Contract sprayers and large growers treat fields, orchards and terraces that a tractor can't enter or would damage. They need a battery-powered spraying drone that carries a large load per flight. One operator must be able to take it from field to field in a pickup. A specialist maker will sell it through dealers, who also repair it, so worn parts must come off with ordinary tools.

The drone works in dust, sun up to 45 °C, pesticide and liquid fertiliser, and is hosed down every day. The operator reaches into the tank to wipe it out. The motors must not start unless the machine is fully set up. Dripping after shut-off must stay within ISO 23117-1. Above 150 kg at take-off the machine falls into a costlier approval class.

The maker has machining, sheet-metal, moulding, casting, finishing and electronics shops. It buys from the usual suppliers of composites, drives, forgings, springs, rubber, sensors, glass and fasteners.

| Target | Value |
|---|---|
| Yearly volume | 3,000 |
| Liquid carried | 70 L, up to 73.5 kg |
| Spray rate | 40 L/min |
| Droplet size, set in flight | 50 to 400 µm |
| Take-off mass | at most 150 kg |
| Lift at full power | at least 1.5 times take-off weight |
| Hover with full load, 20% charge left | at least 6 min |
| Floor space when packed | at most 1,500 x 1,000 mm |
| Clear filler opening | at least 140 mm |
| Setting up | one person, no tools, 2 min |
| Washing | IPX5 for the electronics |
| Works cost with one battery | at most US$8,000 |

## Design

## What has to be lifted, and what can go wrong

The liquid takes 73.5 kg of the 150, which leaves 76.5 kg for aircraft and battery. I budget 66 kg, and size everything at 150 kg, or 1,472 N.

Three load cases set the structure. The first is full thrust on every arm. The second is a 2 g landing with a full tank on two of four legs, 1,470 N each. The third is a 1 g rebound that tries to throw out the 20 kg battery, 196 N.

## Four large rotors

Eight rotors in coaxial pairs would survive a dead motor. They need twice the motors and controllers, and the lower ones work in the upper ones' wake. The cost limit decides for four, but a lost rotor then means a crash. That stays open: the buyer must be asked, and the flight program must keep the drone over mapped ground cleared of people, with a margin worked out from speed and height.

For a given lift, induced power falls as diameter grows. Rotors of 1,200 mm would need 1.32 times the power of the 1,586 mm I choose. The closest rotor centres are about 1,740 mm apart at blade height, so some 150 mm remains between discs.

Each rotor is to give 620 N for 40 N m at 2,150 rpm. Hover takes 368 N, so 40 x 368/620 = 23.7 N m at about 1,660 rpm. A direct outrunner rated at 28 N m, with a 52 N m peak, covers both. A smaller geared motor would add a gearbox to keep clean and oiled. Two 6004 bearings 42 mm apart carry the shaft, and 620 N is small against their static rating of about 5 kN.

A 0.3 kg blade, with its centre taken 0.35 m from the axis, pulls 0.3 x 225² x 0.35 = 5.3 kN at full speed. Its 10 mm bolt shoulder is in double shear at 34 MPa.

## Packing arms of 867 mm

Arms that drop beside the legs need 867 mm below the hinge, and the rear hinges are only 588 mm up. So the arms swing sideways and lie along the body. Two arms on one side overlap, so they are stacked: the front tube rests about 87 mm above the rear one in a shared cradle. The front hinges lean 1.5° to lift the front motor over the rear arm. Blades fold inboard.

At the root sleeve's mouth, bending is 620 N x 0.726 m = 450 N m. A 52 x 2.5 mm tube has a section modulus of 4,590 mm³, which gives 98 MPa. Aluminium 6061-T6 (240 MPa) would bear that, but weighs 0.87 kg an arm against 0.49 kg in carbon fibre. The mass limit decides for carbon, whose own limit at the bolt holes must come from its supplier.

## A hinge that locks by hand

At the pin the moment is 620 x 0.867 = 538 N m. Across the fork's ears that is about 8.7 kN each, or 70 MPa on a 16 mm pin in 7.7 mm of casting.

The motors are canted 4.5° to help yaw. That cant gives 42 N m and the rotor's reaction another 40 N m, both toward folding. The latch hook, 86 mm from the pin, therefore holds about 960 N. A loose bolt or threaded collar could be left half done. A sprung lever shuts by itself, and its hook sits past centre, so load draws it closed. An eccentric keeper takes up tolerance, and a collar turns over the lever as a second lock. A magnet and Hall switch report each hook, and the motors stay off until all four are down. The collars and the battery's latch need switches too, or the motors can start with one left open. That is missed: where the sensors sit, and how the collars' leads get back over the hinge, must be worked out.

## Two beams and two castings

The tank fills the middle, so a central spine is out. Two 30 x 70 x 3 mm box beams pass beside it. The rear rotor bends a beam by at most 620 x 0.867 = 538 N m at the lead outlet, its weakest section near the middle. That is about 69 MPa, against 170 at yield for 6063-T6. The hole's edge sees over twice as much, and is loaded anew on every flight, so its fatigue life has still to be calculated.

Each end frame is one casting with two hinge lugs, a tray for electronics and hollow spigots bonded into the beams. The lugs are solid and 40 mm across. Pressure die casting would leave pores there, so the frames are gravity-cast in A356 and hardened to T6. Billet machining would waste most of the block and break the cost limit.

The battery's 20 kg sits 255 mm behind the middle (5.1 kg m). The liquid's centre is 50 mm ahead (3.7 kg m), and the nose's sensors add weight on that side.

## Liquid from tank to droplets

The tank is rotomoulded HDPE with 3 mm walls. Its tool costs less than a blow mould, and 3,000 a year doesn't repay the difference. Four load cells on the beams weigh it. The 180 mm threaded neck leaves 162 mm clear.

Two pumps give 20 L/min each. At 3 bar that is 100 W of water power from a 0.3 N m, 10,000 rpm motor (314 W).

Hydraulic nozzles tie droplet size to flow. Spinning discs separate them: 66 mm at 14,000 rpm gives a rim speed of 48 m/s. At 10 L/min a disc needs 0.175 kg/s x 1,466 rad/s x 0.033² = 0.28 N m, against 0.32 rated. Two hang from each rear arm, behind the sensors. Check valves of 0.3 bar are to stop drips.

## Battery, leads and hoses

Hover takes 4 x 23.7 x 173 = 16.4 kW at the shafts, or about 270 A from 66.6 V at 91% efficiency. A 45 Ah pack, used to 80%, lasts 8 min, or 7 min with the spray running. It hangs on two guides over its centre of mass. The socket floats 1.5 mm, so it carries no weight.

Leads cross each hinge in a corrugated conduit that slides in the arm, and a coil in the tube takes up the length. The spray hose sags under the beam for the same purpose.

## Landing

The skids are 26 x 2 mm tube. At a socket's mouth, 1,470 N x 84 mm = 123 N m gives 147 MPa, within the 240 of 6061-T6. Sideways drift isn't in that sum yet, and must go in. Crossbars stop the legs from splaying. The front one takes up to 1,470 x 94/215 = 640 N.

## Making, building and servicing

Most smaller structural pieces are A380 die castings with draft, machined only where something fits or fastens. The landing gear's clamps and the covers are moulded. Beams, guides and crossbars are sawn from stock, and windings, magnets, blades and sensors are bought.

The frame is bonded and screwed in a jig. Landing gear, supply, arms, nose, tank, propellers and battery follow. A pump comes off with a hand nut. A blade change takes out the hub's four screws and both blade nuts. Hinge bushes and motor bearings are pressed or glued in, and still need a way out with ordinary tools.

## Check against the brief

- **Volume:** not shown. 3,000 a year is 12 a day over 250 days, and the cycle times of tank, castings and bonding jig have to be set against it.
- **Liquid:** 70 L met; the tank holds 73 L to its roof. How far its ledge creeps under 721 N in the sun needs a sum.
- **Spray rate, droplet size, ISO 23117-1:** to be tested.
- **Take-off mass:** 139.5 kg on budget. My piece-by-piece estimate is nearer 147 kg, over budget but under the limit. The added fuses, switches and longer skids must fit into the 150 - 147 = 3 kg left. To be weighed.
- **Lift:** 2,480/1,472 = 1.68, calculated, but 1.68 x 288/318 = 1.52 at 45 °C and the same speed; to be tested.
- **Hover:** 8 min calculated; to be tested.
- **Packed size:** met, about 1,280 x 870 mm including blades.
- **Filler opening:** met, 162 mm against 140 with the strainer out. Whether a hand can wipe every corner is to be tried.
- **Setting up, IPX5:** to be tested. Gaskets, lead seals and vents guard both board compartments.
- **Dust, 45 °C, chemicals:** not shown. The drives' temperatures must be calculated, and castings and seals soaked in fertiliser and pesticide.
- **Motors off until set up:** missed until the collars and the battery's latch have switches, and a wheel left on keeps the motors off too.
- **Cost:** not costed. Four rotors, the rotomoulded tank, cast frames and sawn beams serve it. The ramp and wheels have to be counted in.

Weak spots remain. The hinge castings need a static test at 1.5 x 538 = 807 N m, and their draft of 0.5 to 1° is less than a foundry likes. It must grow unless the foundry, still to be asked, can release them. The nose and atomizers are estimated to ring near 80 Hz, close above the blades' 72 Hz beat at full speed. There shaking grows 1/(1 - 0.9²) = 5 times, so both must be stiffened. The empty machine can tip back if both front arms are folded first, so it must be folded one side at a time. The skids should hold it up in any order, battery in or out, and miss that. How far back they must reach, and whether their tube then still bears the landing, must be worked out. Without liquid or battery it still weighs 147 - 73.5 - 20 = 53.5 kg, too much for one operator to lift into the pickup. So it is sold with a 3 m folding ramp and two lever wheels, of the kind that helicopters on skids use. Neither is in the model yet. The wheels clip to the raised middle of the skids and hold them 80 mm off the ground. At its foot the ramp rises 112 mm under the skids' front ends, 380 mm ahead of the wheels. So the operator tips the nose up 8° there, which adds 53 mm in front and leaves 27 mm behind. The wheels come off before flight, and are red so that none is forgotten. The motors can still start with one left on. That is missed too: what keeps them off must be worked out. Up to a bed at 0.85 m the push is 53.5 x 9.81 x 0.85/3 = 149 N, to be tried with one person. Motor leads have no fuses of their own, because a blown fuse would also cost a rotor. A short costs it anyway and can start a fire, so each plus lead needs a fuse at the bus bar that carries full power. That is missed: a type that carries 690/4 = 173 A for seconds and breaks the full pack's 76 V, and room for it among lugs 13 mm apart, must be worked out.

The model that follows lacks the ramp and wheels, the switches, the longer skids, the motor leads' fuses, a safeguard against a wheel left on, a stiffer nose and atomizers, and a way out for bushes and bearings. All of these, and the trial of the ramp and wheels, hold up its release.

design.py (build123d, millimetres) builds the pieces and their assembly, and ends with product, the parts list, where each made piece names the folder of its shop programs. Part 1 of 5:

FILE: design.py
"""Folding 70 litre spraying quadcopter. The nose points to -x, the left side is -y."""

import functools
import math
from contextlib import contextmanager

from build123d import *


# Frame. On the two end frames x counts outward from the middle of the aircraft, and z from the beams' underside.
FRAME_Z = 547
BEAM_Y, BEAM_END, BEAM_W, BEAM_H, BEAM_WALL = 195, 300, 30, 70, 3
SPIGOT_PLAY, SPIGOT_TIP, SPIGOT_X, SPIGOT_FLANGE = 0.3, 226, (238, 266, 288), 10  # the play is the glue's
SPIGOT_HALF = (BEAM_W / 2 - BEAM_WALL - SPIGOT_PLAY, BEAM_H / 2 - BEAM_WALL - SPIGOT_PLAY)
FRAME_WALL, FRAME_RIM, FRAME_SIDE = 3.5, BEAM_H - BEAM_WALL - SPIGOT_PLAY, BEAM_Y + BEAM_W / 2
SHELF_SCREWS = [(x, z) for x in (250, 277) for z in (-27, 27)]  # about the beam's middle, into the rear spigots' flanges; at the front the glue goes in through these holes
LOOM_HALF, LOOM_Z, LOOM_END = 7.5, (15, 34), 345  # the harness runs inside the beams, and its lugs and plugs pass this way
LEG_BOLTS = [(326, 160), (350, 166)]
DECK_BOLTS = [(x, y) for x in (326, 385) for y in (-105, 105)]
WING_BOLT, WING_SEAT = (310, 199), 148  # under each wing's tip, beside its antenna
COVER_BOLTS = [(x, y) for x in (404, 448) for y in (-122, 122)]
FOAM_T, FOAM_GAP = 3, 2  # the lids' gaskets are squeezed by a third, down to the bosses
LID_SEAT = FRAME_RIM + FOAM_GAP
SOCKET_X, SOCKET_BOLT_Y, SOCKET_SEAT, SOCKET_CUSHION = 358, 58, 48, 2
POWER_BOARD_X, POWER_BOARD_SEAT, FLIGHT_BOARD_X, DAMPER_SEAT = 436, 12, 348, 17
METER_BOLT, BRACKET_BOLTS = (348, 32), [(y, z) for y in (-24, 24) for z in (16, 50)]
FRONT_OUTLET, REAR_OUTLET, BEAM_OUTLET = (381, 141), (426, 130), 30  # where leads leave through the floors
DRAINS = {True: (354, 138), False: (378, 165)}  # of the open corners of the front and the rear tray

# Arms. In an arm's own frame x runs out along the tube, and the hinge pin stands at y = PIN_OFFSET, on the side to which it folds.
PIN_X, PIN_Y, PIN_OFFSET, PIN_D = 330, 232, 35, 16
FRONT_HEADING, REAR_HEADING = 55, 51.5  # from the aircraft's length
FRONT_ARM_Z, REAR_ARM_Z = 666, 588
FRONT_TILT = 1.5  # lifts the front motor over the rear arm as it folds
ARM_LENGTH, MOTOR_ROLL = 867, 4.5
TUBE_D, TUBE_WALL, TUBE_START, TUBE_END = 52, 2.5, 72, ARM_LENGTH + 32
LUG_D, LUG_HALF, BUSH_D, BUSH_FLANGE, BUSH_LENGTH = 40, 26, 18, 1, 20
LUG_PAD, SPOT_FACE, FRAME_STOCK = 27, 30, 1  # the bushes' flanges lie on machined pads
FORK_HALF, EAR_R = LUG_HALF + BUSH_FLANGE + 0.1, 21
STOP_X, ROOT_BOX_END, ROOT_END, ROOT_HALF, SLEEVE_D, CROSS_BOLT_X = 22, 76, 141, 35.5, 61, 118
LATCH_PIVOT, LATCH_PIN_D, LATCH_HALF, LATCH_SWING, SPRING_X = (56, -44), 6, 9, 12.5, 31
KEEPER, KEEPER_D, KEEPER_THROW, PAST_CENTRE, HOOK_DEPTH, HOOK_RAMP = (2, -51), 13, 0.6, 2.5, 5, 40
MAGNET_AT, MAGNET_D, MAGNET_T = (-16, -42.8), 5, 3  # in the latch's hook
CONDUIT_D, CONDUIT_AT, CONDUIT_X, CLIP_X, CLIP_SEAT = 21.2, (-6.5, 2), (4, 190), 11.5, -15.5  # the leads' conduit across the hinge, and its clip on the frame
CATCH_X, CATCH_LENGTH, CATCH_D, CATCH_TURN = 166, 20, 59, 32
BAND_D, BAND_LENGTH, BAND_X = 56, 56, PIN_X - 8
FOLDED_Y = PIN_Y + PIN_OFFSET
CRADLE_HALF, CRADLE_SCREWS = 20, (-14, 14)

# Motors and rotors. Heights count from the arm tube's axis.
MOUNT_BOLTS = [(x, y) for x in (-24, 24) for y in (-34, 34)]
MOUNT_TOP, CAP_BOTTOM, CLAMP_GAP, CAP_EAR = 60, -54, 0.5, -15
MOUNT_BORE, PEG_D, FOOT_PILOT = TUBE_D + 0.2, 8, (52, 44)  # the glue's play, the pegs in the tube, and the motor's spigot with its end
GUARD_BACK, GUARD_SCREW_Z = -55, 40
CAN_D, CAN_BOTTOM, CAN_TOP, RING_TOP, RING_WALL, SLOTS = 152, 66, 118, 107, 3.5, 12
STATOR_D, STATOR_BORE, STACK = 137, 104, (70, 96)
SHAFT_D, BEARING_D, BEARING_W, BEARING_Z, HUB_TOP = 20, 42, 12, (49, 91), 103  # two sealed 6004 bearings
RETAINER_R, RING_SCREW_Z = 27.5, 102
HUB_SCREWS = [(x, y) for x in (-9, 9) for y in (-18, 18)]
BLADE_OFFSET, BLADE_LENGTH, BLADE_ROOT, BLADE_TOE = 48, 745, 15, 1.5
BAR_TOP, WASHER_T, PLATE_T, PIVOT_D, PIVOT_HEAD = 128, 1, 4, 10, 18
PARKED = {"front left": -5, "front right": 0, "rear left": 0, "rear right": 0}
PLATE_Z, PLATE_STEP = BAR_TOP + 2 * WASHER_T + BLADE_ROOT, 3

# Speed controllers. z points away from the tube.
ESC_X, ESC_HALF, ESC_SEAT, ESC_ROOF, ESC_FINS = ARM_LENGTH - 160, (95, 42), 34, 70, 80
STRAP_X, STRAP_SCREW_X, ESC_SCREW_Y, STRAP_FLANGE = (-118, 72), (-110, -94, 62), 35.5, 4.5
CASE_SCREWS = [(x, y) for x in (-78, 84) for y in (-ESC_SCREW_Y, ESC_SCREW_Y)]
MODULE_SCREW_X, MODULE_Z = (-66, 66), 60

# Atomizers. z counts from the top of the stem.
STEM_LENGTH, BODY_FINS, BODY_END, DISC_Z, DISC_D = 113, -156, -217, -240, 66
STEM_SEAT, STEM_SCREWS = 45, [(x, y) for x in (-10, 10) for y in (-10, 10)]  # the stem's whole top bears on its seat
BODY_SCREW_R, FEED_RIB, FEED_Z, FEED_D, INNER_LEAN, INNER_OFFSET, INNER_DROP = 28.5, 35.5, -214, 8, 3, 9, 67

# Landing gear
SKID_D, SKID_WALL, SKID_Y, SKID_LEAN, LEG_RAKE, SKID_BEND = 26, 2, 285, 10, 14, 52
SKID_TOE, SKID_HEEL, SKID_ARCH, SKID_RISE, LEG_TOP, PAD_T = 447, 290, 192, 101, 524, 2.5
FRONT_TEE, REAR_TEE, CROSSBAR_D, CROSSBAR_WALL, TEE_SCREW = 321, 238, 20, 1.5, 38
SOCKET_DEPTH, SOCKET_FLANGE, SOCKET_BOLT, SOCKET_EDGE = 72, 5, -52, BEAM_Y + BEAM_W / 2
RADAR_DROP, RADAR_D, RADAR_Y = 82, 82, (-57, 72)

# Tank and pumps
TANK_WALL, TANK_SEAT, TANK_TOP = 3, 644, 801
TANK_WAIST, TANK_BACK = 170, 172  # full, its walls swell by 6, and still touch neither the beams nor the battery
FILLER, NECK_D, NECK_PITCH, NECK_SEAT, NECK_TOP, CAP_SKIRT = (-8, -95), 180, 4, 802, 832, 24
PUMP_AT, PUMP_DIP = (-170, 88, 281), 30
PUMP_SCREW_R, VOLUTE_END, UNION_D = 33, 54, 48

# Nose and rear
SHELL_WALL, NOSE_BACK, DOME_X, DOME_SEAT = 2.5, -290, -442, 795
ANTENNA_AT, WING_TOP, NOSE_FLOOR, FACE_LEAN, NOSE_DRAFT = (-332, 171), 705.9, 569, 8, 0.85
LIDAR_AT = (-511, 0, 633)
COVER_Z, COVER_TOP = FRAME_Z + LID_SEAT, 690
BATTERY_X, BATTERY_HALF, BATTERY_Z, HANDLE_X, VOLTS = (183, 327), 141, (396, 788), 256, 66.6  # 15 litres for 3 kWh
HEAD_GAP, HOOK_GAP, SOCKET_FLOAT = 3, 1.5, 1.5  # the battery's head stands free of cover and latch, and the socket follows it

SHUT_OFF = 3.2  # the lean of the faces on which a mould's halves shut
INSIDE_R, RIB_R = 1.4, 0.7  # of the mouldings' inside corners: half a wall, and a quarter at the roots of ribs

PITCH = {2.5: 0.45, 3: 0.5, 4: 0.7, 5: 0.8, 6: 1, 8: 1.25, 10: 1.5, 12: 1.75}
UP, DOWN, SIDES = (0, 0, 1), (0, 0, -1), (1, -1)
FLIP, HALF_TURN = Rot(180, 0, 0), Rot(0, 0, 180)
ALONG_X = Plane.YZ  # sketches in y and z, heights along x
ALONG_Y = Plane.ZX  # sketches in z and x, heights along y


def tan(degrees):
    return math.tan(math.radians(degrees))


def polar(r, degrees):
    return r * math.cos(math.radians(degrees)), r * math.sin(math.radians(degrees))


def circle_of(count, r, first=0):
    return [polar(r, first + 360 * k / count) for k in range(count)]


def rect(x0, x1, y0, y1, r=0):
    return [(x0, y0, r), (x1, y0, r), (x1, y1, r), (x0, y1, r)]


def mirrored(half):
    """A whole outline from its half on the +y side."""
    return half + [(p[0], -p[1], *p[2:]) for p in reversed(half) if p[1]]


def outline(points, z=0, inset=0):
    """The closed wire through (x, y) or (x, y, corner radius), moved inward by inset."""
    at = [Vector(p[0], p[1], z) for p in points]
    turn = math.copysign(1, sum(a.cross(b).Z for a, b in zip(at, at[1:] + at[:1])))
    corners = []
    for k, p in enumerate(at):
        a, b = (p - at[k - 1]).normalized(), (at[(k + 1) % len(at)] - p).normalized()
        p += Vector(-a.Y - b.Y, a.X + b.X) * (turn * inset / (1 + a.dot(b)))
        if len(points[k]) < 3 or not points[k][2]:
            corners.append([p])
            continue
        r, half = max(points[k][2] - inset * turn * math.copysign(1, a.cross(b).Z), 0.3), math.acos(a.dot(b)) / 2
        corners.append([p - a * (r * math.tan(half)), p + (b - a).normalized() * (r / math.cos(half) - r), p + b * (r * math.tan(half))])
    edges = []
    for corner, following in zip(corners, corners[1:] + corners[:1]):
        if len(corner) == 3:
            edges.append(Edge.make_three_point_arc(*corner))
        if (following[0] - corner[-1]).length > 1e-5:
            edges.append(Edge.make_line(corner[-1], following[0]))
    return Wire(edges)


def slab(points, z0, z1, draft=0, inset=0, at=Plane.XY, past=0):
    """An outline at z0, extruded to z1 and narrowing by draft. past carries it on behind z0."""
    if not draft:
        return at * Solid.extrude(Face(outline(points, z0, inset)), (0, 0, z1 - z0))
    first = outline(points, z0 - math.copysign(past, z1 - z0), inset - past * tan(draft))
    return at * Solid.make_loft([first, outline(points, z1, inset + abs(z1 - z0) * tan(draft))], ruled=True)


def post(x, y, d, z0, z1, draft=0, at=Plane.XY):
    """A round boss or pin of diameter d at z0, narrowing toward z1."""
    foot, height = Plane((x, y, z0), x_dir=(0.6, 0.8, 0), z_dir=(0, 0, z1 - z0)), abs(z1 - z0)
    return at * (Solid.make_cone(d / 2, d / 2 - height * tan(draft), height, foot) if draft else Solid.make_cylinder(d / 2, height, foot))


def rod(a, b, d):
    return Solid.make_cylinder(d / 2, (Vector(b) - Vector(a)).length, Plane(a, z_dir=Vector(b) - Vector(a)))


def half_section(points):
    """The face through (radius, z) that a round piece is revolved from."""
    return Plane.XZ * Face(outline(points))


def around(count, shape, first=0):
    return [Rot(0, 0, first + 360 * k / count) * shape for k in range(count)]


def cut(*shapes):
    add(list(shapes), mode=Mode.SUBTRACT)


def corners(shape, inside=False, least=10):
    """The sharp outside or inside edges of a shape: those at which its faces turn by least degrees or more."""
    sides = {}
    for face in shape.faces():
        for edge in face.edges():
            sides.setdefault(edge, []).append((face.normal_at(edge @ 0.5), edge % 0.5))
    turn = lambda a, b: a[0].get_angle(b[0]) * math.copysign(1, a[0].cross(b[0]).dot(a[1]))
    return ShapeList(edge for edge, pair in sides.items() if len(pair) == 2 and turn(*pair) * (-1 if inside else 1) > least)


def faceted(inside, radius, wall=0, side=(), front=(), plan=(), bevels=(), both=True, pull=None):
    """A body of flat facets with rounded edges, or the room in it. side (x, z), front (y, z) and plan (x, y) are chains of its outlines;
    a bevel is a facet through three points. both mirrors it about y = 0. pull = (way, where, degrees) gives draft to facets that lie along that way."""
    facets = [[Vector(p) for p in three] for three in bevels]
    for chain, lift, normal in ((side, lambda p: Vector(p[0], 0, p[1]), (0, 1, 0)), (front, lambda p: Vector(0, *p), (1, 0, 0)), (plan, lambda p: Vector(*p), UP)):
        facets += [[lift(p), lift(q), lift(p) + Vector(normal)] for p, q in zip(chain, chain[1:])]
    if both:
        facets += [[Vector(p.X, -p.Y, p.Z) for p in three] for three in facets if abs((three[1] - three[0]).cross(three[2] - three[0]).Y) > 1e-6]
    core = Solid.make_box(1400, 1400, 1400, Plane(Vector(inside) - Vector(700, 700, 700)))
    for p, q, r in facets:
        n = (q - p).cross(r - p).normalized()
        n *= math.copysign(1, n.dot(p - Vector(inside)))
        if pull and abs(n.dot(way := Vector(pull[0]))) < 1e-6:
            p, n = p + way * (pull[1] - p.dot(way)), (n + way * tan(pull[2])).normalized()
        core = core.split(Plane(p - n * radius, z_dir=n), keep=Keep.BOTTOM)
    return core.offset_3d(None, radius - wall)


def other_side(shape):
    return shape.mirror(Plane.XZ)


def hole(at, along, d, depth, **more):
    """A drilled hole; depth is that of its full diameter. more: ream, countersink."""
    return dict(at=tuple(Vector(at)), along=tuple(Vector(along).normalized()), d=d, depth=depth, **more)


def tapped(at, along, size, length, **more):
    return hole(at, along, round(size - PITCH[size], 2), length + 3 * PITCH[size], tap=size, tap_depth=length, **more)


def drill(holes):
    """Takes the holes out of the piece that is being built."""
    tools = []
    for h in holes:
        r, depth = h["d"] / 2, h["depth"]
        wide, length = h.get("tap", h.get("ream", h["d"])) / 2, h.get("tap_depth", depth - 0.5)
        mouth = max(h.get("countersink", 0) / 2, wide)
        points = [(0, -1.5), (mouth, -1.5), *([(mouth, 0), (wide, mouth - wide)] if mouth > wide else []), *([(wide, length), (r, length)] if wide > r else []), (r, depth), (0, depth + 0.6 * r)]
        tools.append(Plane(h["at"], z_dir=h["along"]) * Solid.revolve(half_section(points), 360, Axis.Z))
    cut(*tools)


def point(frame, *p):
    return (frame * Pos(*p)).position


def way(frame, *p):
    return point(frame, *p) - frame.position


def facing(at, z, x=None):
    return Location(Plane(at, x_dir=x, z_dir=z))


# Frame


def hinge(front):
    """The frame of the arm at an end frame's +y corner."""
    z, tilt, heading = (FRONT_ARM_Z, FRONT_TILT, FRONT_HEADING) if front else (REAR_ARM_Z, 0, REAR_HEADING)
    return Pos(PIN_X, PIN_Y, z - FRAME_Z) * Rot(0, tilt, 0) * Rot(0, 0, heading) * Pos(0, -PIN_OFFSET, 0)


def both_sides(holes):
    flip = lambda v: (v[0], -v[1], v[2])
    return holes + [h | {"at": flip(h["at"]), "along": flip(h["along"])} for h in holes]


RIVET_NUT = (7, 12)


def side_beam_holes():
    return [hole((s * x, 0, -BEAM_H / 2), UP, 6.6, BEAM_H + 1 if x > SPIGOT_X[0] else BEAM_WALL + 1) for s in SIDES for x in SPIGOT_X] + \
        [hole((0, BEAM_W / 2, CRADLE_Z + z - FRAME_Z - BEAM_H / 2), (0, -1, 0), RIVET_NUT[0], BEAM_WALL + 1) for z in CRADLE_SCREWS] + \
        [hole((s * BEAM_OUTLET, 0, -BEAM_H / 2), UP, GROMMETS["Beam grommet"][0], BEAM_WALL + 1) for s in SIDES] + \
        [hole((s * x, -BEAM_W / 2, z), (0, 1, 0), 4.5, BEAM_WALL + 1) for s in SIDES for x, z in SHELF_SCREWS]


def make_side_beam():
    with BuildPart() as beam:
        with BuildSketch(Plane.YZ):
            RectangleRounded(BEAM_W, BEAM_H, BEAM_WALL)
            Rectangle(BEAM_W - 2 * BEAM_WALL, BEAM_H - 2 * BEAM_WALL, mode=Mode.SUBTRACT)
        extrude(amount=BEAM_END, both=True)
        drill(side_beam_holes())
    return beam.part


LEDGE_TOP, KEEPER_BOLT, LEDGE_BACK = -LATCH_HALF - 1, (KEEPER[0], KEEPER[1] - KEEPER_THROW), -10
FRONT_TRAY, REAR_TRAY, REAR_SIDE = (301, 404), (332, 490), 149
RIBS = ((316, 322.5), (334, 341))
# A cross wall on each side shuts the middle of a tray off from its open corner: its y, and the x and the floor of its notch for the leads.
CROSS_WALL = {True: ((117, 123), (344, 386), 44), False: ((146, 153), (344, 386), 10)}
SEAL_T, SLIT = 6, 0.2
SEAL_HOLES = {  # x, z, diameter, and the edge to which it is slit; of two power leads, the near one comes from the bus bar on its own side
    True: {"feed": (352, 55, 6, "inner"), "signal": (360, 60, 4, "top"), "cell": (365, 52, 3, "floor"), "lock": (369, 60, 3, "top"), "lamp": (372, 52, 3, "floor"), "more": (378, 60, 4, "top"), "link": (379.5, 52, 4, "outer")},
    False: {"far": (351.5, 48, 7.5, "inner"), "near": (351.5, 36.5, 7.5, "inner"), "inner": (350.5, 60, 5, "top"), "outer": (359, 59, 5, "top"), "signal": (367, 59, 4, "top"), "cell": (374, 59, 3, "top"),
            "feed": (355, 26.5, 6, "inner"), "pump": (355, 17, 5, "inner"), "front far": (366, 29, 7.5, "outer"), "front near": (366, 17.5, 7.5, "floor"), "lock": (378, 22, 3, "outer")}}


def tray_plan(front):
    corner = lambda x, y, r: (*tuple(point(hinge(front), x, y, LEDGE_TOP))[:2], r)
    lean = (LUG_HALF - LEDGE_TOP) * tan(1)  # the stop face meets the arm at the height of the ledge
    x0, x1 = FRONT_TRAY if front else REAR_TRAY
    inner = [(x0, FRAME_SIDE, 2)] if front else [(x0, 146, 4), (FRONT_TRAY[0], 146, 6), (FRONT_TRAY[0], FRAME_SIDE, 2)]
    outer = [(x1, 146, 12)] if front else [(398, REAR_SIDE, 3), (x1 - 8, REAR_SIDE, 5), (x1, REAR_SIDE - 8, 5)]
    stop = [corner(STOP_X + lean, 7, 8), corner(STOP_X + lean, -31, 4), corner(LEDGE_BACK, -33, 3), corner(LEDGE_BACK, -60, 6)]
    return mirrored(inner + [(352.5, FRAME_SIDE, 2)] + stop + outer)


def lug_face(front):
    """How far the lug's cast faces are from its middle. They are level, and stay under the pads, which lean with the pin."""
    return LUG_HALF - (0.7 if front else 0.3)


def tray_top(front):
    return hinge(front).position.Z + lug_face(front)


def hinge_lug(front, past):
    """Solid, and fed by a riser of its own. It widens along the arm's stop, and fillets lead it into the wall behind it and the wall under it."""
    r, half, wall, pin = LUG_D / 2, lug_face(front), FRAME_SIDE - PIN_Y - 1.1, Pos(point(hinge(front), 0, PIN_OFFSET, 0))
    root, top, flare = wall - 1.4, half + past, 6 if front else 7
    along_stop = lambda x, y, *radius: (*tuple(point(Rot(0, 0, FRONT_HEADING if front else REAR_HEADING), x, y - PIN_OFFSET, 0))[:2], *radius)
    tip = along_stop(r, PIN_OFFSET + r * tan((90 - (FRONT_HEADING if front else REAR_HEADING)) / 2), r - 0.5)
    plan = [(-r - flare - 0.5, root), (r + 3.5, root), along_stop(r, 3), tip, (-r, r, r - 0.5), (-r, wall, flare), (-r - flare - 0.5, wall)]
    side = [(root - 1, -half - 5), (wall - 0.1, -half - 5), (wall - 0.1, -half, 4), (r + 2, -half), (r + 2, top), (root - 1, top)]
    return pin * (slab(plan, 0, -half - 6, 1, past=half + 4) & slab(side, -40, 40, at=ALONG_X))


def lug_ends(front):
    """The middle of the +y lug's two machined faces, with z pointing out."""
    return [hinge(front) * Pos(0, PIN_OFFSET, 0) * turn * Pos(0, 0, LUG_HALF) for turn in (Location(), FLIP)]


def lug_pads(front):
    return [post(0, 0, LUG_PAD, FRAME_STOCK, -2, -15, at=Plane(end)) for end in lug_ends(front)]


SPIGOT_LEAD = 2.8  # in 10


def spigot(past):
    """As cast, with stock. It fills the beam's bore, has a lead-in on all four sides, and ends in a shoulder for the beam."""
    (half, high), tip = (size + FRAME_STOCK for size in SPIGOT_HALF), SPIGOT_TIP
    bottom, top = BEAM_H / 2 - high, BEAM_H / 2 + high
    plan = Pos(0, BEAM_Y) * slab(mirrored([(tip, half - 1.8), (tip + 9, half + 0.6), (BEAM_END, half + 0.6)]), top, bottom, 0.5, past=past)
    roof = [(top + past, BEAM_END + 1), (top + past, tip - 1)] if past else [(top, BEAM_END + 1), (top, tip + 9), (top - SPIGOT_LEAD, tip - 1)]
    side = slab([*roof, (bottom + SPIGOT_LEAD, tip - 1), (bottom, tip + 9), (bottom, BEAM_END + 1)], 150, 250, at=ALONG_Y)
    return [plan & side, slab(rect(BEAM_END - FRAME_STOCK - 0.6, 304.3, FRAME_SIDE - BEAM_W, FRAME_SIDE - 1.5), FRAME_RIM, 0.5, 0.5, past=past)]


def spigot_ramp():
    """The room over the spigots' upper lead-ins, along which the die parts."""
    top, start = FRAME_RIM + FRAME_STOCK, SPIGOT_TIP + 9
    return slab([(top + SPIGOT_LEAD, start + 10), (top + SPIGOT_LEAD, start - 40), (top - 4 * SPIGOT_LEAD, start - 40)], -290, 290, at=ALONG_Y)


def spigot_milling():
    """What is milled off round the +y spigot."""
    half, high = SPIGOT_HALF
    ring = lambda more: slab(rect(-half - more, half + more, -high - more, high + more), SPIGOT_TIP - 1, BEAM_END, at=ALONG_X)
    return Pos(0, BEAM_Y, BEAM_H / 2) * ring(10).cut(ring(0))


def end_frame_outside(front, past=0):
    """The tray, and on its +y side the hinge lug, the keeper's ledge and the spigot that goes into the beam."""
    plan = [(LEDGE_BACK - 2.5, KEEPER_BOLT[1] - 8), (11, KEEPER_BOLT[1] - 9, 9), (11, -29.5), (LEDGE_BACK - 2.5, -30.5)]
    ledge = slab(plan, LEDGE_TOP, -LUG_HALF, 0.7 + FRONT_TILT * front, at=Plane(hinge(front)))
    return slab(tray_plan(front), tray_top(front), 0, 1, past=past), [hinge_lug(front, past), ledge, *spigot(past)]


def loom_core():
    """The way through the +y spigot, and on through the ribs."""
    half, z = BEAM_W / 2 - BEAM_WALL - FRAME_WALL, BEAM_H - FRAME_RIM + SPIGOT_FLANGE
    bore = slab(rect(BEAM_Y - half, BEAM_Y + half, z - 0.6, BEAM_H - z + 0.6, 3), SPIGOT_TIP, BEAM_END + 0.5, 0.5, at=ALONG_X, past=60)
    return bore.fuse(slab(rect(BEAM_Y - LOOM_HALF - 0.1, BEAM_Y + LOOM_HALF - 0.1, LOOM_Z[0] - 0.4, LOOM_Z[1] + 0.4, 4), BEAM_END - 5, LOOM_END, 0.5, at=ALONG_X))


def end_frame_bosses(front):
    """x, y, height and thread of the bosses on the tray's floor."""
    if front:
        return [(x, y, LID_SEAT, 4) for x, y in DECK_BOLTS] + [(FLIGHT_BOARD_X + x, y, DAMPER_SEAT, 3) for x, y in FLIGHT_BOARD_HOLES]
    return [(x, y, LID_SEAT, 4) for x, y in COVER_BOLTS] + [(SOCKET_X, s * SOCKET_BOLT_Y, SOCKET_SEAT - SOCKET_CUSHION, 5) for s in SIDES] + \
        [(POWER_BOARD_X + x, y, POWER_BOARD_SEAT, 3) for x, y in POWER_BOARD_HOLES]


def end_frame_ribs(front):
    """Two ribs carry the arm's lift from the sides of the +y lug across the tray. The wall behind the lug is thickened, and carries it into the spigot."""
    top, ribs, (wall, _, _), end = tray_top(front), [], CROSS_WALL[front], FRAME_SIDE - 2.5
    if front:
        edges = [[(192, top), (128, FRAME_RIM - 1), (wall[0], FRAME_RIM - 1), (62, 1)], [(192, top), (128, FRAME_RIM - 1), (wall[0], FRAME_RIM - 1), (70, 1)]]
    else:
        edges = [[(148, top), (148, 1)], [(0, top), (0, 1)]]
    upright = lambda plan, z: slab(plan, z, 0, -0.5, inset=z * tan(0.5) / 2)
    for (x0, x1), edge in zip(RIBS, edges):
        ribs.append(upright(rect(x0, x1, -5, FRAME_SIDE), top + 1) & slab([(end, top), *edge, (end, 1)], x0 - 5, x1 + 5, at=ALONG_X))
    inside = BEAM_Y + LOOM_HALF + 1.5
    ribs.append(slab(rect(303, 355, inside, FRAME_SIDE), top, 1, -0.5))
    if not front:
        ribs.append(slab(rect(303, RIBS[0][0] + 2, BEAM_Y - LOOM_HALF - 4, FRAME_SIDE), top, 1, -0.5))
    ribs.append(slab(rect(300 if front else RIBS[1][0] + 2, 403 if front else 399, *wall), FRAME_RIM, 1, -0.5, inset=0.7))
    clip = point(hinge(front), CLIP_X, CONDUIT_AT[0], CLIP_SEAT)
    boss = Pos(clip.X, clip.Y) * Rot(0, 0, FRONT_HEADING if front else REAR_HEADING) * slab([(-4, -4, 3.9), (12, -4), (12, 12), (-4, 12)], clip.Z + 1, 1, -0.5)
    ribs.append(boss.split(Plane(hinge(front)).offset(CLIP_SEAT), keep=Keep.BOTTOM))
    if front:
        ribs.append(slab(rect(FRONT_TRAY[1] - 16, FRONT_TRAY[1], BRACKET_BOLTS[-1][0] - 4.5, BRACKET_BOLTS[-1][0] + 4.5, 3), BRACKET_BOLTS[-1][1] + 7, 1, -0.5))
        ribs.append(Pos(*DECK_BOLTS[1]) * slab(rect(-9, 11, -3.6, 3.6), 58, 1, -0.5))
    else:
        ribs.append(slab(rect(327, RIBS[1][0] + 2, 140, 149.6), top, 1, -0.5))
    return [rib & slab(tray_plan(front), top, 0, 1, inset=1) for rib in ribs]


def lead_notch(front, top):
    """As (z, x): a wedge, so that the lid presses the seal into it."""
    _, (x0, x1), floor = CROSS_WALL[front]
    lean = (top - floor) * tan(2)
    return [(top, x0 + 1 - lean), (floor, x0 + 1, 4), (floor, x1 - 1, 4), (top, x1 - 1 + lean)]


def low_corner(front):
    """The +y corner is low where the latch and the conduit pass. The die's halves shut along its steps."""
    plan = [(-22, -60.5, 2), (-14.5, -60.5), (-4.5, -73), (40, -73), (40, 14), (9, 14, 8), (-1, 1.5, 4), (-15, 1.5, 3), (-22, -7, 3)]
    return slab(plan, LEDGE_TOP, 45, -SHUT_OFF - FRONT_TILT * front, at=Plane(hinge(front)))


def low_middle():
    """Between its corners the front tray is no higher than the beams."""
    return slab(rect(280, 450, -128, 128), FRAME_RIM, tray_top(True) + 5, -12)


def low_back(start=BEAM_END + 0.3):
    """Behind its lugs the front tray steps down to the spigots. The die's halves shut along this step, which leans for it."""
    return slab(rect(start, 303.5, -290, 290), FRAME_RIM, tray_top(True) + 5, -SHUT_OFF)


def end_frame_casting(front):
    tray, fittings = end_frame_outside(front)
    arm, top, wall = hinge(front), tray_top(front), CROSS_WALL[front][0]
    with BuildPart() as frame:
        add(tray)
        cut(slab(tray_plan(front), top, FRAME_WALL, 1, inset=FRAME_WALL, past=1))
        if front:
            cut(low_middle(), slab(rect(280, 309, -205.5, 205.5), FRAME_RIM, top + 1, -1))
        (x, y), free = LEG_BOLTS
        feet = [Pos(x, y) * slab(mirrored([(-8, 3.5), (-6, 3.5), (-3.5, 6), (2.5, 6), (5, 3), (9, 3)]), 1, 14, 2), post(*free, 14, 1, 14, 2)]
        parts = [*fittings, *lug_pads(front), *end_frame_ribs(front), *feet] + [post(*METER_BOLT, 10, 1, 15, 2)] * front
        add([*parts, *map(other_side, parts)])
        if front:
            cut(low_back())
            seat = Pos(*WING_BOLT) * slab([(-4, -4, 3.9), (7, -4), (7, 7), (-4, 7)], WING_SEAT, 1, -0.5)
            add([seat, other_side(seat)])
        cut(low_corner(front), other_side(low_corner(front)))
        add([post(x, y, max(2 * size, 7), height, 1, -0.6) for x, y, height, size in end_frame_bosses(front)])
        pin = point(arm, 0, PIN_OFFSET, 0)
        cores = [post(pin.X, pin.Y, BUSH_D - 3, top + 4, pin.Z - LUG_HALF - 3, 1.5), loom_core(), slab(lead_notch(front, FRAME_RIM + 1), wall[0] - 1, wall[1] + 1, at=ALONG_Y), slab(rect(-7, 7, -43.5, -35, 2), LEDGE_TOP + 1, 4.5 - LUG_HALF, 3, at=Plane(arm))]
        cut(*cores, *map(other_side, cores))
    return frame.part


def front_wall():
    """On the outside of the front tray's long wall, at its foot: z points out, and x up."""
    return Pos(FRONT_TRAY[1] - tray_top(True) * tan(1), 0, 0) * Rot(0, 91, 0) * HALF_TURN


def drain_holes(front):
    return both_sides([hole((*DRAINS[front], 0), UP, 5, 5)])


def end_frame_holes(front):
    arm, bottom = hinge(front), BEAM_H - FRAME_RIM
    holes = [hole(point(arm, 0, PIN_OFFSET, LUG_HALF), way(arm, *DOWN), BUSH_D - 0.25, 2 * LUG_HALF + 2, ream=BUSH_D, countersink=BUSH_D + 1),
             hole(point(arm, 0, PIN_OFFSET, -LUG_HALF), way(arm, *UP), BUSH_D - 0.25, 2, countersink=BUSH_D + 1),
             tapped(point(arm, *KEEPER_BOLT, LEDGE_TOP), way(arm, *DOWN), 8, 19), tapped(point(arm, CLIP_X, CONDUIT_AT[0], CLIP_SEAT), way(arm, *DOWN), 4, 10),
             *(tapped((x, BEAM_Y, bottom), UP, 6, SPIGOT_FLANGE + 2.5) for x in SPIGOT_X), *(tapped((x, BEAM_Y, FRAME_RIM), DOWN, 6, SPIGOT_FLANGE + 2.5) for x in SPIGOT_X[1:]),
             *(tapped((x, y, 0), UP, 6, 16.5) for x, y in LEG_BOLTS),
             hole((*(FRONT_OUTLET if front else REAR_OUTLET), 0), UP, GROMMETS["Front grommet" if front else "Rear grommet"][0], 5)]
    if front:
        holes += [tapped((*METER_BOLT, 0), UP, 4, 9), tapped((*WING_BOLT, WING_SEAT), DOWN, 4, 10), *(tapped(point(front_wall(), z, y, 0), way(front_wall(), *DOWN), 5, 9) for y, z in BRACKET_BOLTS if y < 0)]
    else:
        holes += [tapped((x, BEAM_Y - SPIGOT_HALF[0], BEAM_H / 2 + z), (0, 1, 0), 4, 11) for x, z in SHELF_SCREWS]
    return both_sides(holes) + [tapped((x, y, height), DOWN, size, 2 * size + 2 if height > 20 else 7) for x, y, height, size in end_frame_bosses(front)]


def end_frame(front):
    with BuildPart() as frame:
        add(end_frame_casting(front))
        stock = [spigot_milling(), *(post(0, 0, SPOT_FACE, 0, 2, at=Plane(end)) for end in lug_ends(front))]
        cut(*stock, *map(other_side, stock))
        drill(drain_holes(front) + end_frame_holes(front))
    return frame.part


def make_front_frame():
    return end_frame(True)


def make_rear_frame():
    return end_frame(False)


# The cradle is drawn about the folded rear tube: y outward, z up.
CRADLE_Z, CRADLE_R = REAR_ARM_Z, BAND_D / 2 + 0.2
CRADLE_UPPER = round(FRONT_ARM_Z + PIN_X * tan(FRONT_TILT) - REAR_ARM_Z, 1)
CRADLE_BACK = BEAM_Y + BEAM_W / 2 - FOLDED_Y


def jaw(z, r, reach):
    """The room for a tube: round behind, with a throat a little narrower than the tube and a lead-in."""
    return [(-r, z - r, r), (3, z - r), (11, z - r + 0.9), (reach, z - r - 2.5), (reach, z + r + 2.5), (11, z + r - 0.9), (3, z + r), (-r, z + r, r)]


def cradle_screw_wells():
    return [Solid.revolve(half_section([(0, 0), (2.6, 0), (2.7, 5), (5, 5), (5.5, 34), (5.5, 110), (0, 110)]), 360, Axis.Z).moved(facing((0, CRADLE_BACK, z), (0, 1, 0))) for z in CRADLE_SCREWS]


CRADLE_FOOT, CRADLE_WALL = -41, 3


def cradle_antenna_core():
    return post(0, 0, 4.7, CRADLE_FOOT, CRADLE_FOOT + 12, 1).fuse(post(0, 0, 4.7, CRADLE_FOOT, CRADLE_FOOT - 30, -1))


def cradle_moulding():
    back, up, wall = CRADLE_BACK, CRADLE_UPPER, CRADLE_WALL
    shape = [(back, CRADLE_FOOT, 4), (24, CRADLE_FOOT, 4), (24, -28), (-4, 10), (-4, 26), (12, 27), (12, up - 27), (-4, up - 26), (-4, up - 10), (24, up + 28), (24, up + 33.5, 2), (-4, up + 32.6), (back + 14, up + 37, 4), (back, 36)]
    room = [(back + wall, CRADLE_FOOT + wall), (19, CRADLE_FOOT + wall), (19, -20), (9, 0), (9, up), (-12, up), (-12, up + 31.1), (back + 16.6, up + 33.6), (back + wall, 36)]
    rib = lambda y, z, angle, length: slab(rect(0, length, -1.1, 1.1), CRADLE_HALF + 2, 0, -0.6, at=Plane(Location(ALONG_X) * Pos(y, z, 0) * Rot(0, 0, angle)))
    with BuildPart() as cradle:
        add(slab(shape, 0, CRADLE_HALF, 0.7, at=ALONG_X))
        cut(*(slab(jaw(z, CRADLE_R, 26), 0, CRADLE_HALF + 1, -0.7, at=ALONG_X, past=1) for z in (0, up)))
        with BuildPart(mode=Mode.PRIVATE) as cells:
            add(slab(room, CRADLE_HALF, 1.5, 0.7, at=ALONG_X, past=1))
            cut(*(slab(jaw(z, CRADLE_R + wall, 26), 0, CRADLE_HALF + 2, 0.7, at=ALONG_X) for z in (0, up)))
            cut(*(rib(0, z, 180, 60) for z in (*CRADLE_SCREWS, up)), rib(-24, up / 2, 180, 40), rib(0, 0, 234, 60), rib(0, 0, 270, 45), rib(0, 0, 120, up / 1.73))
            cut(rib(0, up, 240, up / 1.73), rib(0, up, 208, 60), rib(0, up, 145, 60))
            cut(*(post(z, 0, 15.6, back, -20, at=ALONG_Y) for z in CRADLE_SCREWS), post(0, 0, 11.6, CRADLE_FOOT, -20))
        cut(*(cell.fillet(INSIDE_R, corners(cell).filter_by_position(Axis.X, 0, CRADLE_HALF)) for cell in cells.solids()))
        mirror(about=Plane.YZ)
        cut(*cradle_screw_wells(), cradle_antenna_core())
    return cradle.part


def cradle_holes():
    return [tapped((0, 0, CRADLE_FOOT), UP, 6, 16)]


def make_arm_cradle():
    with BuildPart() as cradle:
        add(cradle_moulding())
        drill(cradle_holes())
    return cradle.part


def make_cradle_liner():
    with BuildPart() as liner:
        add(slab(jaw(0, CRADLE_R, 26), -CRADLE_HALF + 2, CRADLE_HALF - 2))
        cut(slab(jaw(0, CRADLE_R - 2.1, 26), -CRADLE_HALF, CRADLE_HALF), slab(rect(20, 30, -40, 40), -CRADLE_HALF, CRADLE_HALF))
    return liner.part


CELL_X, CELL_HALF, CELL_SCREW_SEAT, FOOT_PLAY, TANK_FOOT_WALL = 164, 8, 14, 1.2, 4  # the play is for the tank's growth in the sun
CELL_TOP, PEG_AT = TANK_SEAT - TANK_FOOT_WALL - FRAME_Z - BEAM_H, (182, 13.5)
TANK_FOOT_X, TANK_FOOT_TOE = (100, 200), 7  # its ends, and its height at the inner one


def make_load_cell():
    """Bought. The fixed end lies on the beam; a foot of the tank straddles the free end, whose nib meets the beam under a shock."""
    x0, x1, x, top = SPIGOT_X[1] - 10, BEAM_END - 2, CELL_X, CELL_TOP
    with BuildPart() as cell:
        with BuildSketch(Plane.XZ):
            Polygon((x0, 0), (x1, 0), (x1, top), (x + 2, top), (x, top - 2), (x, 0.6), (x + 10, 0.6), (x + 10, 3), (x0, 3), align=None)
            with Locations((228, 13)):
                SlotOverall(36, 11, mode=Mode.SUBTRACT)
        extrude(amount=CELL_HALF, both=True)
        add([slab(rect(x0, x1, -12, 12, 2), 0, top), *(post(12, x, 7, s * 11, s * 14, 15, at=ALONG_Y) for x in (x1 - 22, x1 - 8) for s in SIDES)])
        cut(*(tool for x in SPIGOT_X[1:] for tool in (post(x, 0, 6.6, 0, top), post(x, 0, 11, CELL_SCREW_SEAT, top))), post(*PEG_AT[::-1], 5, -CELL_HALF, CELL_HALF, at=ALONG_Y))
    return cell.part


def tank_foot_moulding():
    """Drawn on its load cell. Two cheeks and a cross wall, each with a lead-in, find the cell. The cheeks taper on into a toe, which spreads the load along the tank's ledge."""
    x0, y, top, wall, (toe, heel) = CELL_X - FOOT_PLAY, CELL_HALF + FOOT_PLAY, CELL_TOP, TANK_FOOT_WALL, TANK_FOOT_X
    room = rect(x0, 220, -y, y, 1)
    with BuildPart() as foot:
        add(slab(rect(toe, heel, -y - wall, y + wall, 3), top + wall, 3, 0.5))
        cut(slab(room, top, 2, -0.5), slab(room, 7, 2, -25), slab(rect(toe + wall, x0 - wall, -y, y, INSIDE_R), top, 2, -0.5))
        cut(slab([(top + wall - TANK_FOOT_TOE, toe), (3, x0 - 2 * wall), (3, toe)], -20, 20, at=ALONG_Y))
    return foot.part


def tank_foot_holes():
    return [hole((PEG_AT[0], -CELL_HALF - FOOT_PLAY - TANK_FOOT_WALL, PEG_AT[1]), (0, 1, 0), 11, 28)]


def make_tank_foot():
    """Welded under the tank's ledge in a jig. The head of a screw in the load cell stands in its hole and holds the tank down."""
    with BuildPart() as foot:
        add(tank_foot_moulding())
        drill(tank_foot_holes())
    return foot.part


SHELF_X, SHELF_T, GUIDE_Y, GUIDE_HALF, BATTERY_PLAY = (208, 296), 4, 133, 42, 0.5  # the guide's face toward the battery, and half its height
SHELF_Y, SHELF_Z = BEAM_Y - BEAM_W / 2, FRAME_Z + BEAM_H / 2


def shelf_section():
    """As (y, z) about the beam's middle: a plate on the beam, a web and the guide."""
    t, back = SHELF_T, BEAM_H / 2 - BEAM_WALL
    return mirrored([(SHELF_Y, back), (SHELF_Y - t, back), (SHELF_Y - t, 2.5, 3), (GUIDE_Y + t, 2.5, 3), (GUIDE_Y + t, GUIDE_HALF - 9), (GUIDE_Y + 8, GUIDE_HALF - 3), (GUIDE_Y + 8, GUIDE_HALF), (GUIDE_Y + 1.5, GUIDE_HALF), (GUIDE_Y, GUIDE_HALF - 4)])


def shelf_holes():
    """The screws and their key go in through the guide."""
    return [h for x, z in SHELF_SCREWS for h in (hole((x, GUIDE_Y, z), (0, 1, 0), 8, SHELF_T + 1), hole((x, SHELF_Y - SHELF_T, z), (0, 1, 0), 4.5, SHELF_T + 1))]


def make_battery_shelf():
    """Sawn from an extrusion, one on each beam. It runs in a groove of the battery, which hangs by the groove's end on the guide's top edge, over its centre of mass."""
    with BuildPart() as shelf:
        add(slab(shelf_section(), *SHELF_X, at=ALONG_X))
        drill(shelf_holes())
    return shelf.part


def seal_slits(front):
    """As (z, x): from each hole out through its own edge, so that no slit crosses another and the seal stays one piece."""
    _, (x0, x1), floor = CROSS_WALL[front]
    ends = lambda x, z: {"top": (FRAME_RIM + 1, x), "floor": (floor - 1, x), "inner": (z, x0 - 2), "outer": (z, x1 + 2)}
    runs = [((z, x), ends(x, z)[edge]) for x, z, _, edge in SEAL_HOLES[front].values()]
    return [rect(min(a, c) - SLIT / 2, max(a, c) + SLIT / 2, min(b, d) - SLIT / 2, max(b, d) + SLIT / 2) for (a, b), (c, d) in runs]


def lead_seal(front):
    """The leads are laid in through the slits with their ends on. The seal then goes into its notch, bedded in sealant, and the wedge shuts the slits. Drawn flat, as (z, x)."""
    with BuildPart() as seal:
        add(slab(lead_notch(front, FRAME_RIM), 0, SEAL_T))
        cut(*(post(z, x, d, 0, SEAL_T) for x, z, d, _ in SEAL_HOLES[front].values()))
        cut(*(slab(slit, 0, SEAL_T) for slit in seal_slits(front)))
    return seal.part


def make_front_lead_seal():
    return lead_seal(True)


def make_rear_lead_seal():
    return lead_seal(False)


def lid_gasket(outside, window):
    with BuildPart() as gasket:
        add(slab(outside, 0, FOAM_T))
        cut(slab(window, 0, FOAM_T))
    return gasket.part


# Landing gear. A skid lies in its own x-z plane, with z = 0 on the axis of its feet.


def skid_frame(side):
    return Pos(0, side * SKID_Y, SKID_D / 2 + PAD_T) * Rot(side * SKID_LEAN, 0, 0)


def on_leg(end, height):
    return Vector(end * (SKID_TOE - height * tan(LEG_RAKE)), 0, height)


def leg_frame(end, side, height):
    """z runs up the leg, and x lies in the skid's plane."""
    return skid_frame(side) * Pos(on_leg(end, height)) * Rot(0, -end * LEG_RAKE, 0)


SOCKET_HEIGHT = (FRAME_Z - SKID_D / 2 - PAD_T) / math.cos(math.radians(SKID_LEAN))

def skid_corners():
    half = [tuple(on_leg(-1, LEG_TOP)), (-SKID_TOE, 0, 0), (-SKID_HEEL, 0, 0), (-SKID_ARCH, 0, SKID_RISE)]
    return half + [(-x, y, z) for x, y, z in reversed(half)]


def skid_holes():
    holes = []
    for end, tee in ((-1, FRONT_TEE), (1, REAR_TEE)):
        for height, along in ((tee, 0), (SOCKET_HEIGHT, SOCKET_BOLT)):
            leg = Pos(on_leg(end, height)) * Rot(0, -end * LEG_RAKE, 0)
            holes.append(hole(point(leg, end * SKID_D / 2, 0, along), way(leg, -end, 0, 0), 5.3, SKID_D + 1))
    return holes


def make_skid():
    with BuildPart() as skid:
        with BuildLine() as path:
            FilletPolyline(*skid_corners(), radius=SKID_BEND)
        with BuildSketch(Plane(skid_corners()[0], z_dir=Vector(skid_corners()[1]) - Vector(skid_corners()[0]))):
            Circle(SKID_D / 2)
            Circle(SKID_D / 2 - SKID_WALL, mode=Mode.SUBTRACT)
        sweep(path=path.wire())
        drill(skid_holes())
    return skid.part


PAD_LENGTH, PAD_X, PAD_TOP = 64, 348, -8.5


def make_foot_pad():
    with BuildPart() as pad:
        add(slab(rect(-PAD_LENGTH / 2, PAD_LENGTH / 2, -11.5, 11.5, 3), PAD_TOP, -SKID_D / 2 - PAD_T, 20))
        cut(post(0, 0, SKID_D + 0.1, -50, 50, at=ALONG_X))
    return pad.part


def socket_plane(hand):
    """The beams' underside as a leg socket sees it, with the end frame's x and y."""
    return Plane(leg_frame(1, hand, SOCKET_HEIGHT).inverse() * Pos(0, 0, FRAME_Z))


SOCKET_BORE, LEG_SEAT = SKID_D + 0.1, (LEG_TOP - SOCKET_HEIGHT) / math.cos(math.radians(LEG_RAKE))
SOCKET_BOLTS = [(x, BEAM_Y) for x in SPIGOT_X[1:]] + LEG_BOLTS


def leg_socket_casting(hand):
    at = socket_plane(hand)
    plan = [(x, hand * y, r) for x, y, r in ((256, SOCKET_EDGE, 6), (256, 186, 6), (318, 149, 8), (362, 155, 8), (362, 176, 6), (334, SOCKET_EDGE, 10))]
    with BuildPart() as socket:
        drop = Pos(0, 0, -SOCKET_FLANGE / at.z_dir.Z)
        loft([Face(at * outline(plan)), Face(drop * (at * outline(plan, inset=0.07)))], ruled=True)
        with BuildPart(mode=Mode.PRIVATE) as barrel:
            add(post(0, 0, SKID_D + 9.5, 10, -SOCKET_DEPTH, 0.8))
            add(slab(rect(-20.5, 20.5, -6, 6, 3), 10, SOCKET_BOLT - 8, 0.8))
            with BuildPart(mode=Mode.PRIVATE) as rib:
                add(slab(rect(10, 25, -2.2, 2.2), 12, -44, 0.8))
                split(bisect_by=Plane((16, 0, -44), z_dir=(36, 0, -9)), keep=Keep.BOTTOM)
            add(Rot(0, 0, -hand * 128) * rib.part)
            split(bisect_by=at.offset(-1), keep=Keep.BOTTOM)
        add(barrel.part)
        cut(post(0, 0, SOCKET_BORE - 1.7, LEG_SEAT, -SOCKET_DEPTH - 1, -0.7), post(0, 0, SOCKET_BORE + 1.4, -SOCKET_DEPTH, 2.5 - SOCKET_DEPTH, 30), post(0, 0, SKID_D - 1, LEG_SEAT + 4, 12, -2))
    return socket.part


def leg_socket_holes(hand):
    at = socket_plane(hand)
    return [hole(at.from_local_coords((x, hand * y, 0)), -at.z_dir, 6.6, SOCKET_FLANGE + 0.5) for x, y in SOCKET_BOLTS] + \
        [hole((19.6, 0, SOCKET_BOLT), (-1, 0, 0), 5.3, 10, countersink=11.2), tapped((-19.6, 0, SOCKET_BOLT), (1, 0, 0), 5, 9)]


def leg_socket(hand):
    with BuildPart() as socket:
        add(leg_socket_casting(hand))
        cut(post(0, 0, SOCKET_BORE, LEG_SEAT, -SOCKET_DEPTH))
        drill(leg_socket_holes(hand))
    return socket.part


def make_right_leg_socket():
    return leg_socket(1)


def make_left_leg_socket():
    return leg_socket(-1)


# A tee half lies on its parting face; x runs along the crossbar.
TEE_ANGLE = math.degrees(math.asin(math.cos(math.radians(LEG_RAKE)) * math.sin(math.radians(SKID_LEAN))))
TEE_BOSS, TEE_GAP = (17, 14.5), 0.2


def tee_tubes(hand, reach):
    return [Rot(0, 0, -hand * TEE_ANGLE) * post(0, 0, SKID_D, -reach, reach, at=ALONG_Y), post(0, 0, CROSSBAR_D, 0, reach, at=ALONG_X)]


def tee_half(hand):
    turn = Rot(0, 0, -hand * TEE_ANGLE)
    with BuildPart() as tee:
        add([turn * post(0, 0, SKID_D + 7, -40, 40, at=ALONG_Y), post(0, 0, CROSSBAR_D + 7, 0, 60, at=ALONG_X)])
        add(slab([(10 - hand * 4.5, -28), (48, -12), (48, 12), (10 + hand * 4.5, 28)], 0, 3.5, 2))
        ends = [tuple(point(turn, x, y, 0))[:2] for x, y in ((25, 32), (-25, 32), (-25, -32), (25, -32))]
        add(slab(ends + [(52, -22), (52, 22)], TEE_GAP, 20, 1.5), mode=Mode.INTERSECT)
        add([post(0, 0, 10, 5, TEE_BOSS[0], 2), post(TEE_SCREW, 0, 10, 5, TEE_BOSS[1], 2)])
        cut(*tee_tubes(hand, 65))
        cut(*(post(x, 0, 4.4, 5, 20, -1) for x in (0, TEE_SCREW)))
    return tee.part


def make_right_tee_half():
    return tee_half(1)


def make_left_tee_half():
    return tee_half(-1)


def crossbar_half(height):
    return leg_frame(1, 1, height).position.Y - 16


def crossbar_holes(front):
    y = crossbar_half(FRONT_TEE if front else REAR_TEE) + 16 - TEE_SCREW
    holes = [hole((CROSSBAR_D / 2, s * y, 0), (-1, 0, 0), 4.3, CROSSBAR_D + 1) for s in SIDES]
    slant = tuple(way(Rot(0, crossbar_turn(), 0), 1, 0, 0))
    return holes if front else holes + [hole(Vector(0, y, 0) - Vector(slant) * CROSSBAR_D / 2, slant, 4.3, CROSSBAR_D + 1) for y in HANGER_Y]


def crossbar_turn():
    """How far the tees' screws slant from level."""
    up = way(leg_frame(1, 1, 0), *UP)
    return math.degrees(math.atan2(-up.X, up.Z))


def crossbar(front):
    with BuildPart() as bar:
        with BuildSketch(Plane.XZ):
            Circle(CROSSBAR_D / 2)
            Circle(CROSSBAR_D / 2 - CROSSBAR_WALL, mode=Mode.SUBTRACT)
        extrude(amount=crossbar_half(FRONT_TEE if front else REAR_TEE), both=True)
        drill(crossbar_holes(front))
    return bar.part


def make_front_crossbar():
    return crossbar(True)


def make_rear_crossbar():
    return crossbar(False)


# The rear radar hangs between two mouldings, each drawn about the crossbar with the radar at x = RADAR_DROP.
HOLDER_T, STRUT_T, HANGER_BOSS = 16, 12, 16
HANGER_Y = (RADAR_Y[0] - STRUT_T / 2, RADAR_Y[1] + HOLDER_T / 2)
HOLDER_SCREWS = [(RADAR_DROP, y) for y in (-26, 26)]


def radar_hanger(shape, thick, pocket, screws, more=()):
    with BuildPart() as hanger:
        add([slab(shape, 0, thick, 1), post(0, 0, CROSSBAR_D + 8, 0, thick, 1), slab(rect(-5, 5, -HANGER_BOSS, HANGER_BOSS, 1), 0, thick, 1)])
        fillet(corners(hanger.part, inside=True), INSIDE_R)
        with BuildPart(mode=Mode.PRIVATE) as room:
            add(slab(pocket, 0, thick - 3, 1.5, past=1))
            cut(*(post(x, y, 10, thick - 1, -2, 1) for x, y in screws))
            fillet(corners(room.part).filter_by_position(Axis.Z, 0, thick), INSIDE_R)
        cut(post(0, 0, CROSSBAR_D + 0.15, thick + 1, -1, -0.5), room.part)
        cut(*(post(x, y, 4.4, thick + 1, -1, -1) for x, y in screws), *more)
    return hanger.part


def radar_holder_moulding():
    r, x = RADAR_D / 2 + 4, RADAR_DROP
    shape = [(5, -11), (30, -13, 20), (x - 24, -r, r), (x + r, -r, r), (x + r, r, r), (x - 24, r, r), (30, 13, 20), (5, 11)]
    pocket = [(12.8, -8.6, 2), (31, -10, 23), (x - 22.6, -r + 3, r - 3), (x + r - 3, -r + 3, r - 3), (x + r - 3, r - 3, r - 3), (x - 22.6, r - 3, r - 3), (31, 10, 23), (12.8, 8.6, 2)]
    return radar_hanger(shape, HOLDER_T, pocket, HOLDER_SCREWS, [post(x + 12, 0, 8, HOLDER_T + 1, 0, -1)])


def radar_strut_moulding():
    return radar_hanger(mirrored([(5, 9), (RADAR_DROP + 7, 7, 6.8)]), STRUT_T, mirrored([(12.8, 6.2, 2), (RADAR_DROP - 5, 4.5, 2)]), [(RADAR_DROP, 0)])


def radar_hanger_holes(thick):
    return [hole((0, -HANGER_BOSS, thick / 2), (0, 1, 0), 4.5, 2 * HANGER_BOSS + 1)]


def make_radar_holder():
    with BuildPart() as holder:
        add(radar_holder_moulding())
        drill(radar_hanger_holes(HOLDER_T))
    return holder.part


def make_radar_strut():
    with BuildPart() as strut:
        add(radar_strut_moulding())
        drill(radar_hanger_holes(STRUT_T))
    return strut.part


def make_rear_radar():
    """Bought. z runs from its base to its tip."""
    r, length = RADAR_D / 2, RADAR_Y[1] - RADAR_Y[0]
    with BuildPart() as radar:
        revolve(half_section([(0, 0), (r + 3, 0), (r + 3, 26, 2), (r + 0.5, 30), (r - 1, length, 4), (0, length)]), Axis.Z)
        cut(*(post(0, y, 4, 0, 12) for _, y in HOLDER_SCREWS), post(0, 0, 4, length, length - 12))
    return radar.part


# Arms


TUBE_SLOT = rect(-24, 24, -15, 15, 10)


def tube_slots(hand):
    """On the tube's axis, with the slot toward -z: one under the speed controller, and one over the atomizers."""
    return [Pos(ESC_X - 11, 0, 0) * Rot(-90 * hand, 0, 0), Pos(ARM_LENGTH - 61, 0, 0)]


def arm_tube(hand):
    """Bought, cut, slotted and drilled in one setting: the cross holes give the motor its roll. hand is the side to which the arm folds."""
    with BuildPart() as tube:
        add(post(0, 0, TUBE_D, TUBE_START, TUBE_END, at=ALONG_X))
        cut(post(0, 0, TUBE_D - 2 * TUBE_WALL, TUBE_START, TUBE_END, at=ALONG_X), post(CROSS_BOLT_X, 0, 5.3, -30, 30), Rot(-hand * MOTOR_ROLL, 0, 0) * post(ARM_LENGTH, 0, PEG_D + 0.1, -30, 30))
        cut(*(slot * slab(TUBE_SLOT, -15, -30) for slot in tube_slots(hand)))
    return tube.part


def make_right_hand_arm_tube():
    return arm_tube(1)


def make_left_hand_arm_tube():
    return arm_tube(-1)


def make_slot_trim():
    """Bought by the metre: it keeps the leads off the carbon's cut edge."""
    with BuildPart() as trim:
        add(slab(TUBE_SLOT, -10, -30, inset=-2))
        cut(tube_room(TUBE_D + 0.06))
        add(slab(TUBE_SLOT, -10, -30, inset=0.03))
        add(tube_room(TUBE_D + 2.4), mode=Mode.INTERSECT)
        cut(tube_room(TUBE_D - 2 * TUBE_WALL - 1.5), slab(TUBE_SLOT, -10, -30, inset=1.2))
    return trim.part


def make_arm_band():
    with BuildPart() as band:
        with BuildSketch():
            Circle(BAND_D / 2)
            Circle(TUBE_D / 2 + 0.02, mode=Mode.SUBTRACT)
        extrude(amount=BAND_LENGTH / 2, both=True)
    return band.part


ROOT_SIDES, ROOT_BORE, ROOT_WEB = (-31, 41), TUBE_D + 0.2, TUBE_START - 2.5
LATTICE_X, LATTICE_HALF, LATTICE_FLOOR = (41, 74), 29, 33
PIN_LENGTH, PIN_HEAD, PIN_THREAD, KEY_PLAY, KEY_RIBS = 2 * ROOT_HALF - 0.8, (24, 4.5), 13, 0.4, (PIN_OFFSET - 2.5, PIN_OFFSET + 4)  # the head is a hexagon, across its flats
ROOT_BOSS = 33.5  # under the heads of the two screws that peg the tube, and end flush with its bore
HOSE_WINDOW = (38.5, 15)  # its end, and half its height
SPRING_D, SPRING_WIRE, SPRING_COILS, SPRING_FREE, SPRING_SEAT = 11, 1.6, 7, 33.5, -21.5  # 10 N at the lever's tail
LATCH_SLOT, SPRING_POCKET = (-47.4, -44.4), 7.5  # the spring passes through the lever's drilled pocket, and stands on the floor of its cored slot
SPRING_FITTED = SPRING_SEAT - LATCH_SLOT[0]


def lattice():
    """Eight three-cornered pockets in the side of the root, between ribs that cross like a flag's, and one behind each ear."""
    (x0, x1), pockets = LATTICE_X, []
    xm = (x0 + x1) / 2
    for s in SIDES:
        for x in (x0, x1):
            pockets += [[(0, xm), (s * LATTICE_HALF, x), (0, x)], [(0, xm), (s * LATTICE_HALF, xm), (s * LATTICE_HALF, x)]]
    behind_ears = [slab(rect(s * (HOSE_WINDOW[1] + 3), s * (LATTICE_HALF - 1), STOP_X + 3.5, x0 - 2, 1.5), ROOT_SIDES[1], LATTICE_FLOOR, 2, at=ALONG_Y, past=10) for s in SIDES]
    return [slab([(*p, 2.2) for p in three], ROOT_SIDES[1], LATTICE_FLOOR, 2, inset=1, at=ALONG_Y, past=1) for three in pockets] + behind_ears


def root_flank():
    """The room beside the root, behind its ears: the hose lies here when the arm is folded."""
    y, (dx, dy) = ROOT_SIDES[1], polar(EAR_R, 66)
    return slab([(-6, 90), (-6, PIN_OFFSET + EAR_R + 3), (dx, PIN_OFFSET + dy), (HOSE_WINDOW[0] + 1, y, 12), (ROOT_BOX_END + 30, y), (ROOT_BOX_END + 30, 90)], -60, 60)
